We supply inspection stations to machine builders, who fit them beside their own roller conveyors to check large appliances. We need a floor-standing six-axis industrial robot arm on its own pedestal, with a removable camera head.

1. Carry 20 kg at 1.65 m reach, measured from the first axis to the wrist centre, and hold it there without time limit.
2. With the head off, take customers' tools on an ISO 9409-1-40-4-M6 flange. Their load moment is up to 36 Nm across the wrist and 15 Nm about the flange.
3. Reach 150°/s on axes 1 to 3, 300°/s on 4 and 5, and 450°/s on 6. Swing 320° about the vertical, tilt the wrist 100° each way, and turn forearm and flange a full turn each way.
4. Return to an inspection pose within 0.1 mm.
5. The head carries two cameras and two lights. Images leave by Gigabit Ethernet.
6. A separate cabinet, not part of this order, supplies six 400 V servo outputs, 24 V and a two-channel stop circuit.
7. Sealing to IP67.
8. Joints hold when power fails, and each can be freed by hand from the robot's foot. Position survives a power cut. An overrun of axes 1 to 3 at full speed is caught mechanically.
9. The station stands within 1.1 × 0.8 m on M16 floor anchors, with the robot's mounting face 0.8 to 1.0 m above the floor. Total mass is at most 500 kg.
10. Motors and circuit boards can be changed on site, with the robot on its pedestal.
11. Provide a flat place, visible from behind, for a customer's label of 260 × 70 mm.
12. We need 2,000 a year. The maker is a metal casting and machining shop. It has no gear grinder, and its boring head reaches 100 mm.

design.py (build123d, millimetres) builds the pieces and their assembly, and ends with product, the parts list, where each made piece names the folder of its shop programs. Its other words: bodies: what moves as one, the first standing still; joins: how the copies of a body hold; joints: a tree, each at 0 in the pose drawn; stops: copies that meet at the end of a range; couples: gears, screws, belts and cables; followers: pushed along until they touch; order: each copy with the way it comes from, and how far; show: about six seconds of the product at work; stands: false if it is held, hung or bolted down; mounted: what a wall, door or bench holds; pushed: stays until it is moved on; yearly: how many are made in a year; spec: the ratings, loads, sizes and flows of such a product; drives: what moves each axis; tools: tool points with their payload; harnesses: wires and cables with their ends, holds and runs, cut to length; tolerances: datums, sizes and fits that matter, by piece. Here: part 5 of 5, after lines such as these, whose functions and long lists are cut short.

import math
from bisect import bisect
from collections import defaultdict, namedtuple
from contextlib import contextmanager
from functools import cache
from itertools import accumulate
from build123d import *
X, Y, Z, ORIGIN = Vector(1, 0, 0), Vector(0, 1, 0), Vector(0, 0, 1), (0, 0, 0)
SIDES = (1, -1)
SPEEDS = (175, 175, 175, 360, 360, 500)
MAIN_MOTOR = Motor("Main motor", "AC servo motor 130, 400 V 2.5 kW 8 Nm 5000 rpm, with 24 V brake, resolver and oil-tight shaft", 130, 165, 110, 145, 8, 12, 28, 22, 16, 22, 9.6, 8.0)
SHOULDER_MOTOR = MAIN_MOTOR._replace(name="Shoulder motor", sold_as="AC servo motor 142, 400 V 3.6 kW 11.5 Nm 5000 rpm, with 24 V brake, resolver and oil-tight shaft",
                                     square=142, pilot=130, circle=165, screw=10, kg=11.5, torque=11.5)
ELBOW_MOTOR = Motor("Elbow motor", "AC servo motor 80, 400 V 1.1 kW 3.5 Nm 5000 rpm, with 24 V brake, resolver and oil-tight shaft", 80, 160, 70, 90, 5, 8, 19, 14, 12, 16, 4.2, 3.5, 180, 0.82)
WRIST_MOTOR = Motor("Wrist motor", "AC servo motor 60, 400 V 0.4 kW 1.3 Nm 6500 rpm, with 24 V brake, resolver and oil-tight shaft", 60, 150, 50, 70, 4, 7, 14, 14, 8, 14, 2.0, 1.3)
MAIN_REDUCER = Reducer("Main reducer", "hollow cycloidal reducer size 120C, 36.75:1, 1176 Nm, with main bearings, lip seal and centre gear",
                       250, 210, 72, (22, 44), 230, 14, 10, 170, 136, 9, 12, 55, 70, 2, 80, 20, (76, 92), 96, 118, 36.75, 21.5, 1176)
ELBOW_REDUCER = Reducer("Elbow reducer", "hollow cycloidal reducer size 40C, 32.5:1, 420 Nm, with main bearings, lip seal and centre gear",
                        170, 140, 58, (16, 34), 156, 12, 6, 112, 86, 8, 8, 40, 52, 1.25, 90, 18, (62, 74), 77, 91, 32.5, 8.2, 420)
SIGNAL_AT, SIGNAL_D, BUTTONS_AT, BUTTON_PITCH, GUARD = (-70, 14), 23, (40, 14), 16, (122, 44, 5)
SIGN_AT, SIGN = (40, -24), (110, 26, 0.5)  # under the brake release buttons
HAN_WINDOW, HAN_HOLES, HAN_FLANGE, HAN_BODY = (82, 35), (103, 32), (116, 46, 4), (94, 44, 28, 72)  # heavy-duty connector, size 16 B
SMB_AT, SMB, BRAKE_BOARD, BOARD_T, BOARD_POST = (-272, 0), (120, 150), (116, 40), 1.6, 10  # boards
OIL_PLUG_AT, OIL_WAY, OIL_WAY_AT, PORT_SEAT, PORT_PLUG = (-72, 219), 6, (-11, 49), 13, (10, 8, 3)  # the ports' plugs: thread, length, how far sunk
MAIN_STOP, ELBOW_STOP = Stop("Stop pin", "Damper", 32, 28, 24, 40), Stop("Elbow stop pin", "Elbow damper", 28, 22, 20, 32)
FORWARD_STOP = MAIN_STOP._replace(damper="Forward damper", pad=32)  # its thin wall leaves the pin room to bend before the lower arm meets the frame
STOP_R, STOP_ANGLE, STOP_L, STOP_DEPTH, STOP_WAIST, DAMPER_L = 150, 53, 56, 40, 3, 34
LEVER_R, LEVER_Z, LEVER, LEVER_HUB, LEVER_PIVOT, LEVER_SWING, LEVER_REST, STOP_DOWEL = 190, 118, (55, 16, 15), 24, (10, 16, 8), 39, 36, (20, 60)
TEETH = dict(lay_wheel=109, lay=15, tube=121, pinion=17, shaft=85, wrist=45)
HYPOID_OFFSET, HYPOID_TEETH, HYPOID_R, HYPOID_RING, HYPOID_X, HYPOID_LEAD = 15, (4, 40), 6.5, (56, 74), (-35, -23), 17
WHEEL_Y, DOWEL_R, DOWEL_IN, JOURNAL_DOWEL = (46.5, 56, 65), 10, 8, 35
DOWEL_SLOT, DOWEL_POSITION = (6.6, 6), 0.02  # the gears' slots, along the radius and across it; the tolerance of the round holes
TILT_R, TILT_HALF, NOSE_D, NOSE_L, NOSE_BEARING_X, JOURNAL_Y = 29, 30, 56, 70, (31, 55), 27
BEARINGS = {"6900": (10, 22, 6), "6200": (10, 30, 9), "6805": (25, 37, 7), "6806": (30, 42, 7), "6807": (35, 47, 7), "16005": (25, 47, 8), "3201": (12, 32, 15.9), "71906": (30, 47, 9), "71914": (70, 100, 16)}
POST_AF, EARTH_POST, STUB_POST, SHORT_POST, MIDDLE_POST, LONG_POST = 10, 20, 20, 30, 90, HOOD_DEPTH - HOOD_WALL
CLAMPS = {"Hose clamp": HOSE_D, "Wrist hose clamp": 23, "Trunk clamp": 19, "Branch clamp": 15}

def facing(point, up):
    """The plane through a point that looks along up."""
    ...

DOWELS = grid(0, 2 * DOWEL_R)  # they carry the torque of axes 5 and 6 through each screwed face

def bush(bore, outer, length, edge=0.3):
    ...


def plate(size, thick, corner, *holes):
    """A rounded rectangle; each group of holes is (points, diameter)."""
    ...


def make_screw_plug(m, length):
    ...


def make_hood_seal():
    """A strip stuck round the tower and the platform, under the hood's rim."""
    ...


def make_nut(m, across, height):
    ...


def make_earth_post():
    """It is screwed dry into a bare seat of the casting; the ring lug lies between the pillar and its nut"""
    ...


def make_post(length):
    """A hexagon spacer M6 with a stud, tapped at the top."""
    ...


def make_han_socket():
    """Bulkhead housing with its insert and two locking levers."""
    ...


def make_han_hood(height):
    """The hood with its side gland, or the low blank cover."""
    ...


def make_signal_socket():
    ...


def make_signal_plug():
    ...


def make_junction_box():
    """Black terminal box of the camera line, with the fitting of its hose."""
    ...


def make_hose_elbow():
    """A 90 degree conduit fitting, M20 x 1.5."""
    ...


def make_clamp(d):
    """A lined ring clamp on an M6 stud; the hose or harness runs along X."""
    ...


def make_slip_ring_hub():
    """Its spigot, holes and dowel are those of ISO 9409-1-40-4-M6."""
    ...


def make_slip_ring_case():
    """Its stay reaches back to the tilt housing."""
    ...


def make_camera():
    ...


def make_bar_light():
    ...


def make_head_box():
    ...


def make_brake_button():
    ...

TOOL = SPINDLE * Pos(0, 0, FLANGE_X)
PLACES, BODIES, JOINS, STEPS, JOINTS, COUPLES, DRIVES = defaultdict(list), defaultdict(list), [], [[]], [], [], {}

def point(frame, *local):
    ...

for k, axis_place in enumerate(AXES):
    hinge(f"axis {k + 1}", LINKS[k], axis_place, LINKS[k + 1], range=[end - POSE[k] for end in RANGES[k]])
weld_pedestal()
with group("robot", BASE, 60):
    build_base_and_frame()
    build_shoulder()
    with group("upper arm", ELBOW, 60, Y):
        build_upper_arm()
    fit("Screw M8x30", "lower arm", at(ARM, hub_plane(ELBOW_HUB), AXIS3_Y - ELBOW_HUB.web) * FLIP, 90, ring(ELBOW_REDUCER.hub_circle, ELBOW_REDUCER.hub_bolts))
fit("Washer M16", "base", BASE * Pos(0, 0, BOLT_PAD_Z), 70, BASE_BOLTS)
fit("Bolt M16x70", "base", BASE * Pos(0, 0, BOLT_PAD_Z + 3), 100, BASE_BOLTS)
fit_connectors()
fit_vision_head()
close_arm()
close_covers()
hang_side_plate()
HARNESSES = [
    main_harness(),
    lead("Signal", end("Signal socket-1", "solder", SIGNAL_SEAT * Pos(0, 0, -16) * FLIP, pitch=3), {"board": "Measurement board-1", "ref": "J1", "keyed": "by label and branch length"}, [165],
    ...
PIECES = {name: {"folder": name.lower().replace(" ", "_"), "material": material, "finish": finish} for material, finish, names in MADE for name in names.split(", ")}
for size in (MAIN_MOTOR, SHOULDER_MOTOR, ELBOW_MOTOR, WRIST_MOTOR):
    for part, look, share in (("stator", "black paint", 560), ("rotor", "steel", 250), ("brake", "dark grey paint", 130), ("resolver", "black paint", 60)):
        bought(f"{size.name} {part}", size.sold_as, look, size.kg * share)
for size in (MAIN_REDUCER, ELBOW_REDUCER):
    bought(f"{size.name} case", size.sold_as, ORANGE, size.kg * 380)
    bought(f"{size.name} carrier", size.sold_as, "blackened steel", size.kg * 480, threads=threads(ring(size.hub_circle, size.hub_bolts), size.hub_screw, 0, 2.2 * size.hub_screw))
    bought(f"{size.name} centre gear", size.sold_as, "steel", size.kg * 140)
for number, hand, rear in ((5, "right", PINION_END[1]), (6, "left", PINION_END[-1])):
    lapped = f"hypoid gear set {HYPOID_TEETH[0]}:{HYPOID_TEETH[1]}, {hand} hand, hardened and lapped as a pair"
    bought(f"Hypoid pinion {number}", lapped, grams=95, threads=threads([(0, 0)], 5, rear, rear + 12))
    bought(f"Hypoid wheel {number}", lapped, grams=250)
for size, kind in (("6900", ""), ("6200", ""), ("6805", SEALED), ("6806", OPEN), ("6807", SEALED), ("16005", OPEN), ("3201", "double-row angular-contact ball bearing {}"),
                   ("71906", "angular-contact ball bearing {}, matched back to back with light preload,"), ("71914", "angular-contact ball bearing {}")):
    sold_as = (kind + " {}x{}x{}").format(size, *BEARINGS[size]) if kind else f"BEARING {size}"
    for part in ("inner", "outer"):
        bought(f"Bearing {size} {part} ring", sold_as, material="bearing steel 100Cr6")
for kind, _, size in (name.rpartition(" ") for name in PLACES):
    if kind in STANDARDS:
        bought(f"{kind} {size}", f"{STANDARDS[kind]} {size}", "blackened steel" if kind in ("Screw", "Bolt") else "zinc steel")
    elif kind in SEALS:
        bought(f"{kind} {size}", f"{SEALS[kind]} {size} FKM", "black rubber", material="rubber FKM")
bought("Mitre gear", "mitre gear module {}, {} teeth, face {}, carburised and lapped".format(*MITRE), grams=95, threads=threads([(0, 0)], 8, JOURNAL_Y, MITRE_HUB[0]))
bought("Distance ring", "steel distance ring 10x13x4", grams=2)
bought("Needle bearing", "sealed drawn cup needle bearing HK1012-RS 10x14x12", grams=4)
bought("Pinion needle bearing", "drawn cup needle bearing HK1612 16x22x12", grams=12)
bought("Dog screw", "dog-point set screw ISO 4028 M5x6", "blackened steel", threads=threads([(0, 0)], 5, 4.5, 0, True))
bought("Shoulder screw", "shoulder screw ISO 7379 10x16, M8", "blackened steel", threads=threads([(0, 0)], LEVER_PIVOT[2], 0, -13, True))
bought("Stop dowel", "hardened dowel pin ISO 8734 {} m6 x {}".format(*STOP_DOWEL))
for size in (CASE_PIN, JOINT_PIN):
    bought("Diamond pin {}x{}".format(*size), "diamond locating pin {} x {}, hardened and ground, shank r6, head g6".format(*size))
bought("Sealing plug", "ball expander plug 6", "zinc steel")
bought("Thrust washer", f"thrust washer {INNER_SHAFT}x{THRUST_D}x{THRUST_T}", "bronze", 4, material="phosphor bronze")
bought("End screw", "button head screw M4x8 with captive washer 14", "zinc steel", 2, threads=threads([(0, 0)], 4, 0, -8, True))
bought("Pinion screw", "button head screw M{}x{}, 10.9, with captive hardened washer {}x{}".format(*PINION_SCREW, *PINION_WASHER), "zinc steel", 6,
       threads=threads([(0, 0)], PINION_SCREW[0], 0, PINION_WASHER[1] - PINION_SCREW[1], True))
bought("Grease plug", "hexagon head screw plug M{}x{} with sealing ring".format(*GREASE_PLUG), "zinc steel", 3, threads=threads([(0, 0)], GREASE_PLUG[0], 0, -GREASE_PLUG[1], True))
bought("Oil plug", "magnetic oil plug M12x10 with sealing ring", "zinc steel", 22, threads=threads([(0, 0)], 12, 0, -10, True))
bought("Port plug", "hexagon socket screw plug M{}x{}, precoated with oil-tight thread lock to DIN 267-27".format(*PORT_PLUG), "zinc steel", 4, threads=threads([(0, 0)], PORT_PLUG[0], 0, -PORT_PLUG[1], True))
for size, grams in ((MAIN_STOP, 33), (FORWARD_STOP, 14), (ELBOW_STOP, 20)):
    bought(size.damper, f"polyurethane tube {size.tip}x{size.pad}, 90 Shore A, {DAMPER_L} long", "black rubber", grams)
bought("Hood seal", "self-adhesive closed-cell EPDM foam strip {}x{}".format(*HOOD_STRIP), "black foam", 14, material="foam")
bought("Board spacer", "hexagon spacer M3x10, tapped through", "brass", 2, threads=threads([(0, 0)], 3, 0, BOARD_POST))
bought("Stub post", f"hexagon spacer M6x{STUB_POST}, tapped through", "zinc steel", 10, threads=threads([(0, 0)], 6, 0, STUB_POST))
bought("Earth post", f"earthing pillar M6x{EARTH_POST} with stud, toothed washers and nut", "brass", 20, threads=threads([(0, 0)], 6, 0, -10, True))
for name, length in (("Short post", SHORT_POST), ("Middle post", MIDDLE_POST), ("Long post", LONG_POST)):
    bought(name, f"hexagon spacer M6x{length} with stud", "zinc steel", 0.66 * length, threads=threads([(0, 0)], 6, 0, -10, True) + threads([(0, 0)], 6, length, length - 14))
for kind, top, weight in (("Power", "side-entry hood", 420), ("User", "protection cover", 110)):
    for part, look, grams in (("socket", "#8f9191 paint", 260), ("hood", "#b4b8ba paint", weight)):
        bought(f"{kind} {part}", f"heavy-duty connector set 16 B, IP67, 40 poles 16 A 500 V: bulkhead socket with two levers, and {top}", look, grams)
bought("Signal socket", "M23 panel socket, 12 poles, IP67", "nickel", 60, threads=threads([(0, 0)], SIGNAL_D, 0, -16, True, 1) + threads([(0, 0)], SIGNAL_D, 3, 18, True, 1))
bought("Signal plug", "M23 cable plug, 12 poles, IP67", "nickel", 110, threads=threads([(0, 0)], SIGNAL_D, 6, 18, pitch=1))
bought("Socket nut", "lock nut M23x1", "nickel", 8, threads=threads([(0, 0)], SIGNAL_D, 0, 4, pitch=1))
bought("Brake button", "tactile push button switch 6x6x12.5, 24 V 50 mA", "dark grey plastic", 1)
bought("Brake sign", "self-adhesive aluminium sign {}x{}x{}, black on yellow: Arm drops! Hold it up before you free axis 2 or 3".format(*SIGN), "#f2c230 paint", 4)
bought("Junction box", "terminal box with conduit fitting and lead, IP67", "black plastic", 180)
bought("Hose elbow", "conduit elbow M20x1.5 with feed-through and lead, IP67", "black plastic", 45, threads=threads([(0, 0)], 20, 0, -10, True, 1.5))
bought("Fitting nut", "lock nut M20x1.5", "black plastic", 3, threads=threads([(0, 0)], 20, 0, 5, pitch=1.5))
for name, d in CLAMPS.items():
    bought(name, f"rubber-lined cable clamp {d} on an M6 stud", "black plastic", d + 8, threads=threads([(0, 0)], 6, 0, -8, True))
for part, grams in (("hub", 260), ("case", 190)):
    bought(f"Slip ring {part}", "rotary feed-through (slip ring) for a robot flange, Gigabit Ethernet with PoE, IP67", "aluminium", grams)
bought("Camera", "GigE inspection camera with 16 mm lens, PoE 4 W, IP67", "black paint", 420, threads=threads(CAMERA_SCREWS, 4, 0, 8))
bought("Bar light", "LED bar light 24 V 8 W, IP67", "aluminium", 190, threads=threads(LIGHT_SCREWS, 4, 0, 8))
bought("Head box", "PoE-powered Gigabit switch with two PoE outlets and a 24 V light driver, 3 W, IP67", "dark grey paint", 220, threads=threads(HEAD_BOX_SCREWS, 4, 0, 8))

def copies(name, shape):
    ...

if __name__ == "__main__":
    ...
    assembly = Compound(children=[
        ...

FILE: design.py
        *copies("Forward damper", bush(FORWARD_STOP.tip, FORWARD_STOP.pad, DAMPER_L)),  # Forward damper
        *copies("Elbow damper", bush(ELBOW_STOP.tip, ELBOW_STOP.pad, DAMPER_L)),  # Elbow damper
        *copies("Port plug", make_screw_plug(*PORT_PLUG[:2])),  # Port plug
        *copies("Hood seal", make_hood_seal()),  # Hood seal
        *copies("Board spacer", make_nut(3, 5.5, BOARD_POST)),  # Board spacer
        *copies("Stub post", make_nut(6, POST_AF, STUB_POST)),  # Stub post
        *copies("Earth post", make_earth_post()),  # Earth post
        *copies("Short post", make_post(SHORT_POST)),  # Short post
        *copies("Middle post", make_post(MIDDLE_POST)),  # Middle post
        *copies("Long post", make_post(LONG_POST)),  # Long post
        *copies("Power socket", make_han_socket()),  # Power socket
        *copies("Power hood", make_han_hood(HAN_BODY[3])),  # Power hood
        *copies("User socket", make_han_socket()),  # User socket
        *copies("User hood", make_han_hood(18)),  # User hood
        *copies("Signal socket", make_signal_socket()),  # Signal socket
        *copies("Signal plug", make_signal_plug()),  # Signal plug
        *copies("Socket nut", make_nut(SIGNAL_D, 28, 4)),  # Socket nut
        *copies("Brake button", make_brake_button()),  # Brake button
        *copies("Brake sign", plate(SIGN[:2], SIGN[2], 3)),  # Brake sign
        *copies("Junction box", make_junction_box()),  # Junction box
        *copies("Hose elbow", make_hose_elbow()),  # Hose elbow
        *copies("Fitting nut", make_nut(20, 26, 5)),  # Fitting nut
        *copies("Hose clamp", make_clamp(CLAMPS["Hose clamp"])),  # Hose clamp
        *copies("Wrist hose clamp", make_clamp(CLAMPS["Wrist hose clamp"])),  # Wrist hose clamp
        *copies("Trunk clamp", make_clamp(CLAMPS["Trunk clamp"])),  # Trunk clamp
        *copies("Branch clamp", make_clamp(CLAMPS["Branch clamp"])),  # Branch clamp
        *copies("Slip ring hub", make_slip_ring_hub()),  # Slip ring hub
        *copies("Slip ring case", make_slip_ring_case()),  # Slip ring case
        *copies("Camera", make_camera()),  # Camera
        *copies("Bar light", make_bar_light()),  # Bar light
        *copies("Head box", make_head_box()),  # Head box
    ])

RATIOS = {1: MAIN_REDUCER.ratio * MAIN_REDUCER.teeth / MAIN_REDUCER.pinion, 3: ELBOW_REDUCER.ratio * ELBOW_REDUCER.teeth / ELBOW_REDUCER.pinion,
          4: TEETH["lay_wheel"] / TEETH["pinion"] * TEETH["tube"] / TEETH["lay"], 5: TEETH["shaft"] / TEETH["pinion"] * HYPOID_TEETH[1] / HYPOID_TEETH[0]}
# For each axis: motor, ratio, efficiency, and the rated and the peak torque that its gearing bears; the controller limits the motor's current to that peak
GEARING = [(MAIN_MOTOR, RATIOS[1], 0.85, MAIN_REDUCER.torque, 2900), (SHOULDER_MOTOR, RATIOS[1], 0.85, MAIN_REDUCER.torque, 2900), (ELBOW_MOTOR, RATIOS[3], 0.85, ELBOW_REDUCER.torque, 1000),
           (WRIST_MOTOR, RATIOS[4], 0.9, 55, 110), (WRIST_MOTOR, RATIOS[5], 0.7, 40, 80), (WRIST_MOTOR, RATIOS[5], 0.7, 17, 34)]
# The left journal's dowels stand in round holes of the tilt housing too, so both pairs are placed closely from the joint's face and pilot
TOLERANCES = {name: {"datums": [point(face * Pos(DOWEL_R, 0, 0)), point(face * Pos(BEARINGS["6806"][0] / 2, 0, 2))],
                     "features": [{"at": point(face * Pos(u, v, into * DOWEL_IN / 2)), "d": 6, "position": DOWEL_POSITION} for u, v in DOWELS]}
              for name, face, into in (("Tilt journal", Pos(0, 0, JOURNAL_Y), 1), ("Tilt housing", facing((0, JOURNAL_Y, 0), Y).location, -1))}

product = {
    "name": "Six-axis industrial robot arm with vision head",
    "yearly": 2000,
    "pieces": PIECES,
    "bodies": dict(BODIES),
    "joins": JOINS,
    "joints": JOINTS,
    # The wrist is a differential: rotors 5 and 6 also turn -5 times axis 4, and wheel 6 once with axis 5; a couple names one driver only
    "couples": COUPLES,
    "followers": [{"joint": "stop lever", "between": ["Stop lever-1", "Stop pin-1"], "pushed": True}],
    "stops": [{"joint": "stop lever", "at": s * LEVER_SWING, "between": ["Stop lever-1", f"Stop dowel-{k}"]} for k, s in enumerate(SIDES, 1)],
    "drives": [{"joint": f"axis {k + 1}", "by": DRIVES[k + 1], "rated": round(min(motor.torque * ratio * efficiency, rated)), "peak": peak, "speed": SPEEDS[k], "brake": True,
                **({"with": f"axis {k}"} if k > 3 else {})}  # motor 6 turns with axis 4 as well
               for k, (motor, ratio, efficiency, rated, peak) in enumerate(GEARING)],
    "tools": [{"on": "Tool flange-1", "at": point(TOOL), "payload_kg": 20}],
    "tolerances": TOLERANCES,
    "harnesses": HARNESSES,
    "order": STEPS[0],
    "stands": False,
    "mounted": [f"Foot plate-{k}" for k in (1, 2, 3, 4)],  # on four M16 floor anchors each
    "show": [
        {"move": {"axis 1": 37, "axis 2": 8, "axis 3": -30, "axis 4": -90, "axis 5": -50, "axis 6": 80}, "seconds": 1.4},
        {"move": {"axis 1": 50, "axis 2": 35, "axis 3": 10, "axis 4": -90, "axis 5": -122, "axis 6": 80}, "seconds": 1.4},
        {"move": {"axis 1": 85, "axis 2": 5, "axis 3": -12, "axis 4": -20, "axis 5": -100, "axis 6": 100}, "seconds": 1.4},
        {"move": {f"axis {k}": 0 for k in range(1, 7)}, "seconds": 1.8},
    ],
    "spec": {"grams": 430000, "volts": 400, "ip": 67, "mates": [["Tool flange-1", "PCD 40"]]},
}
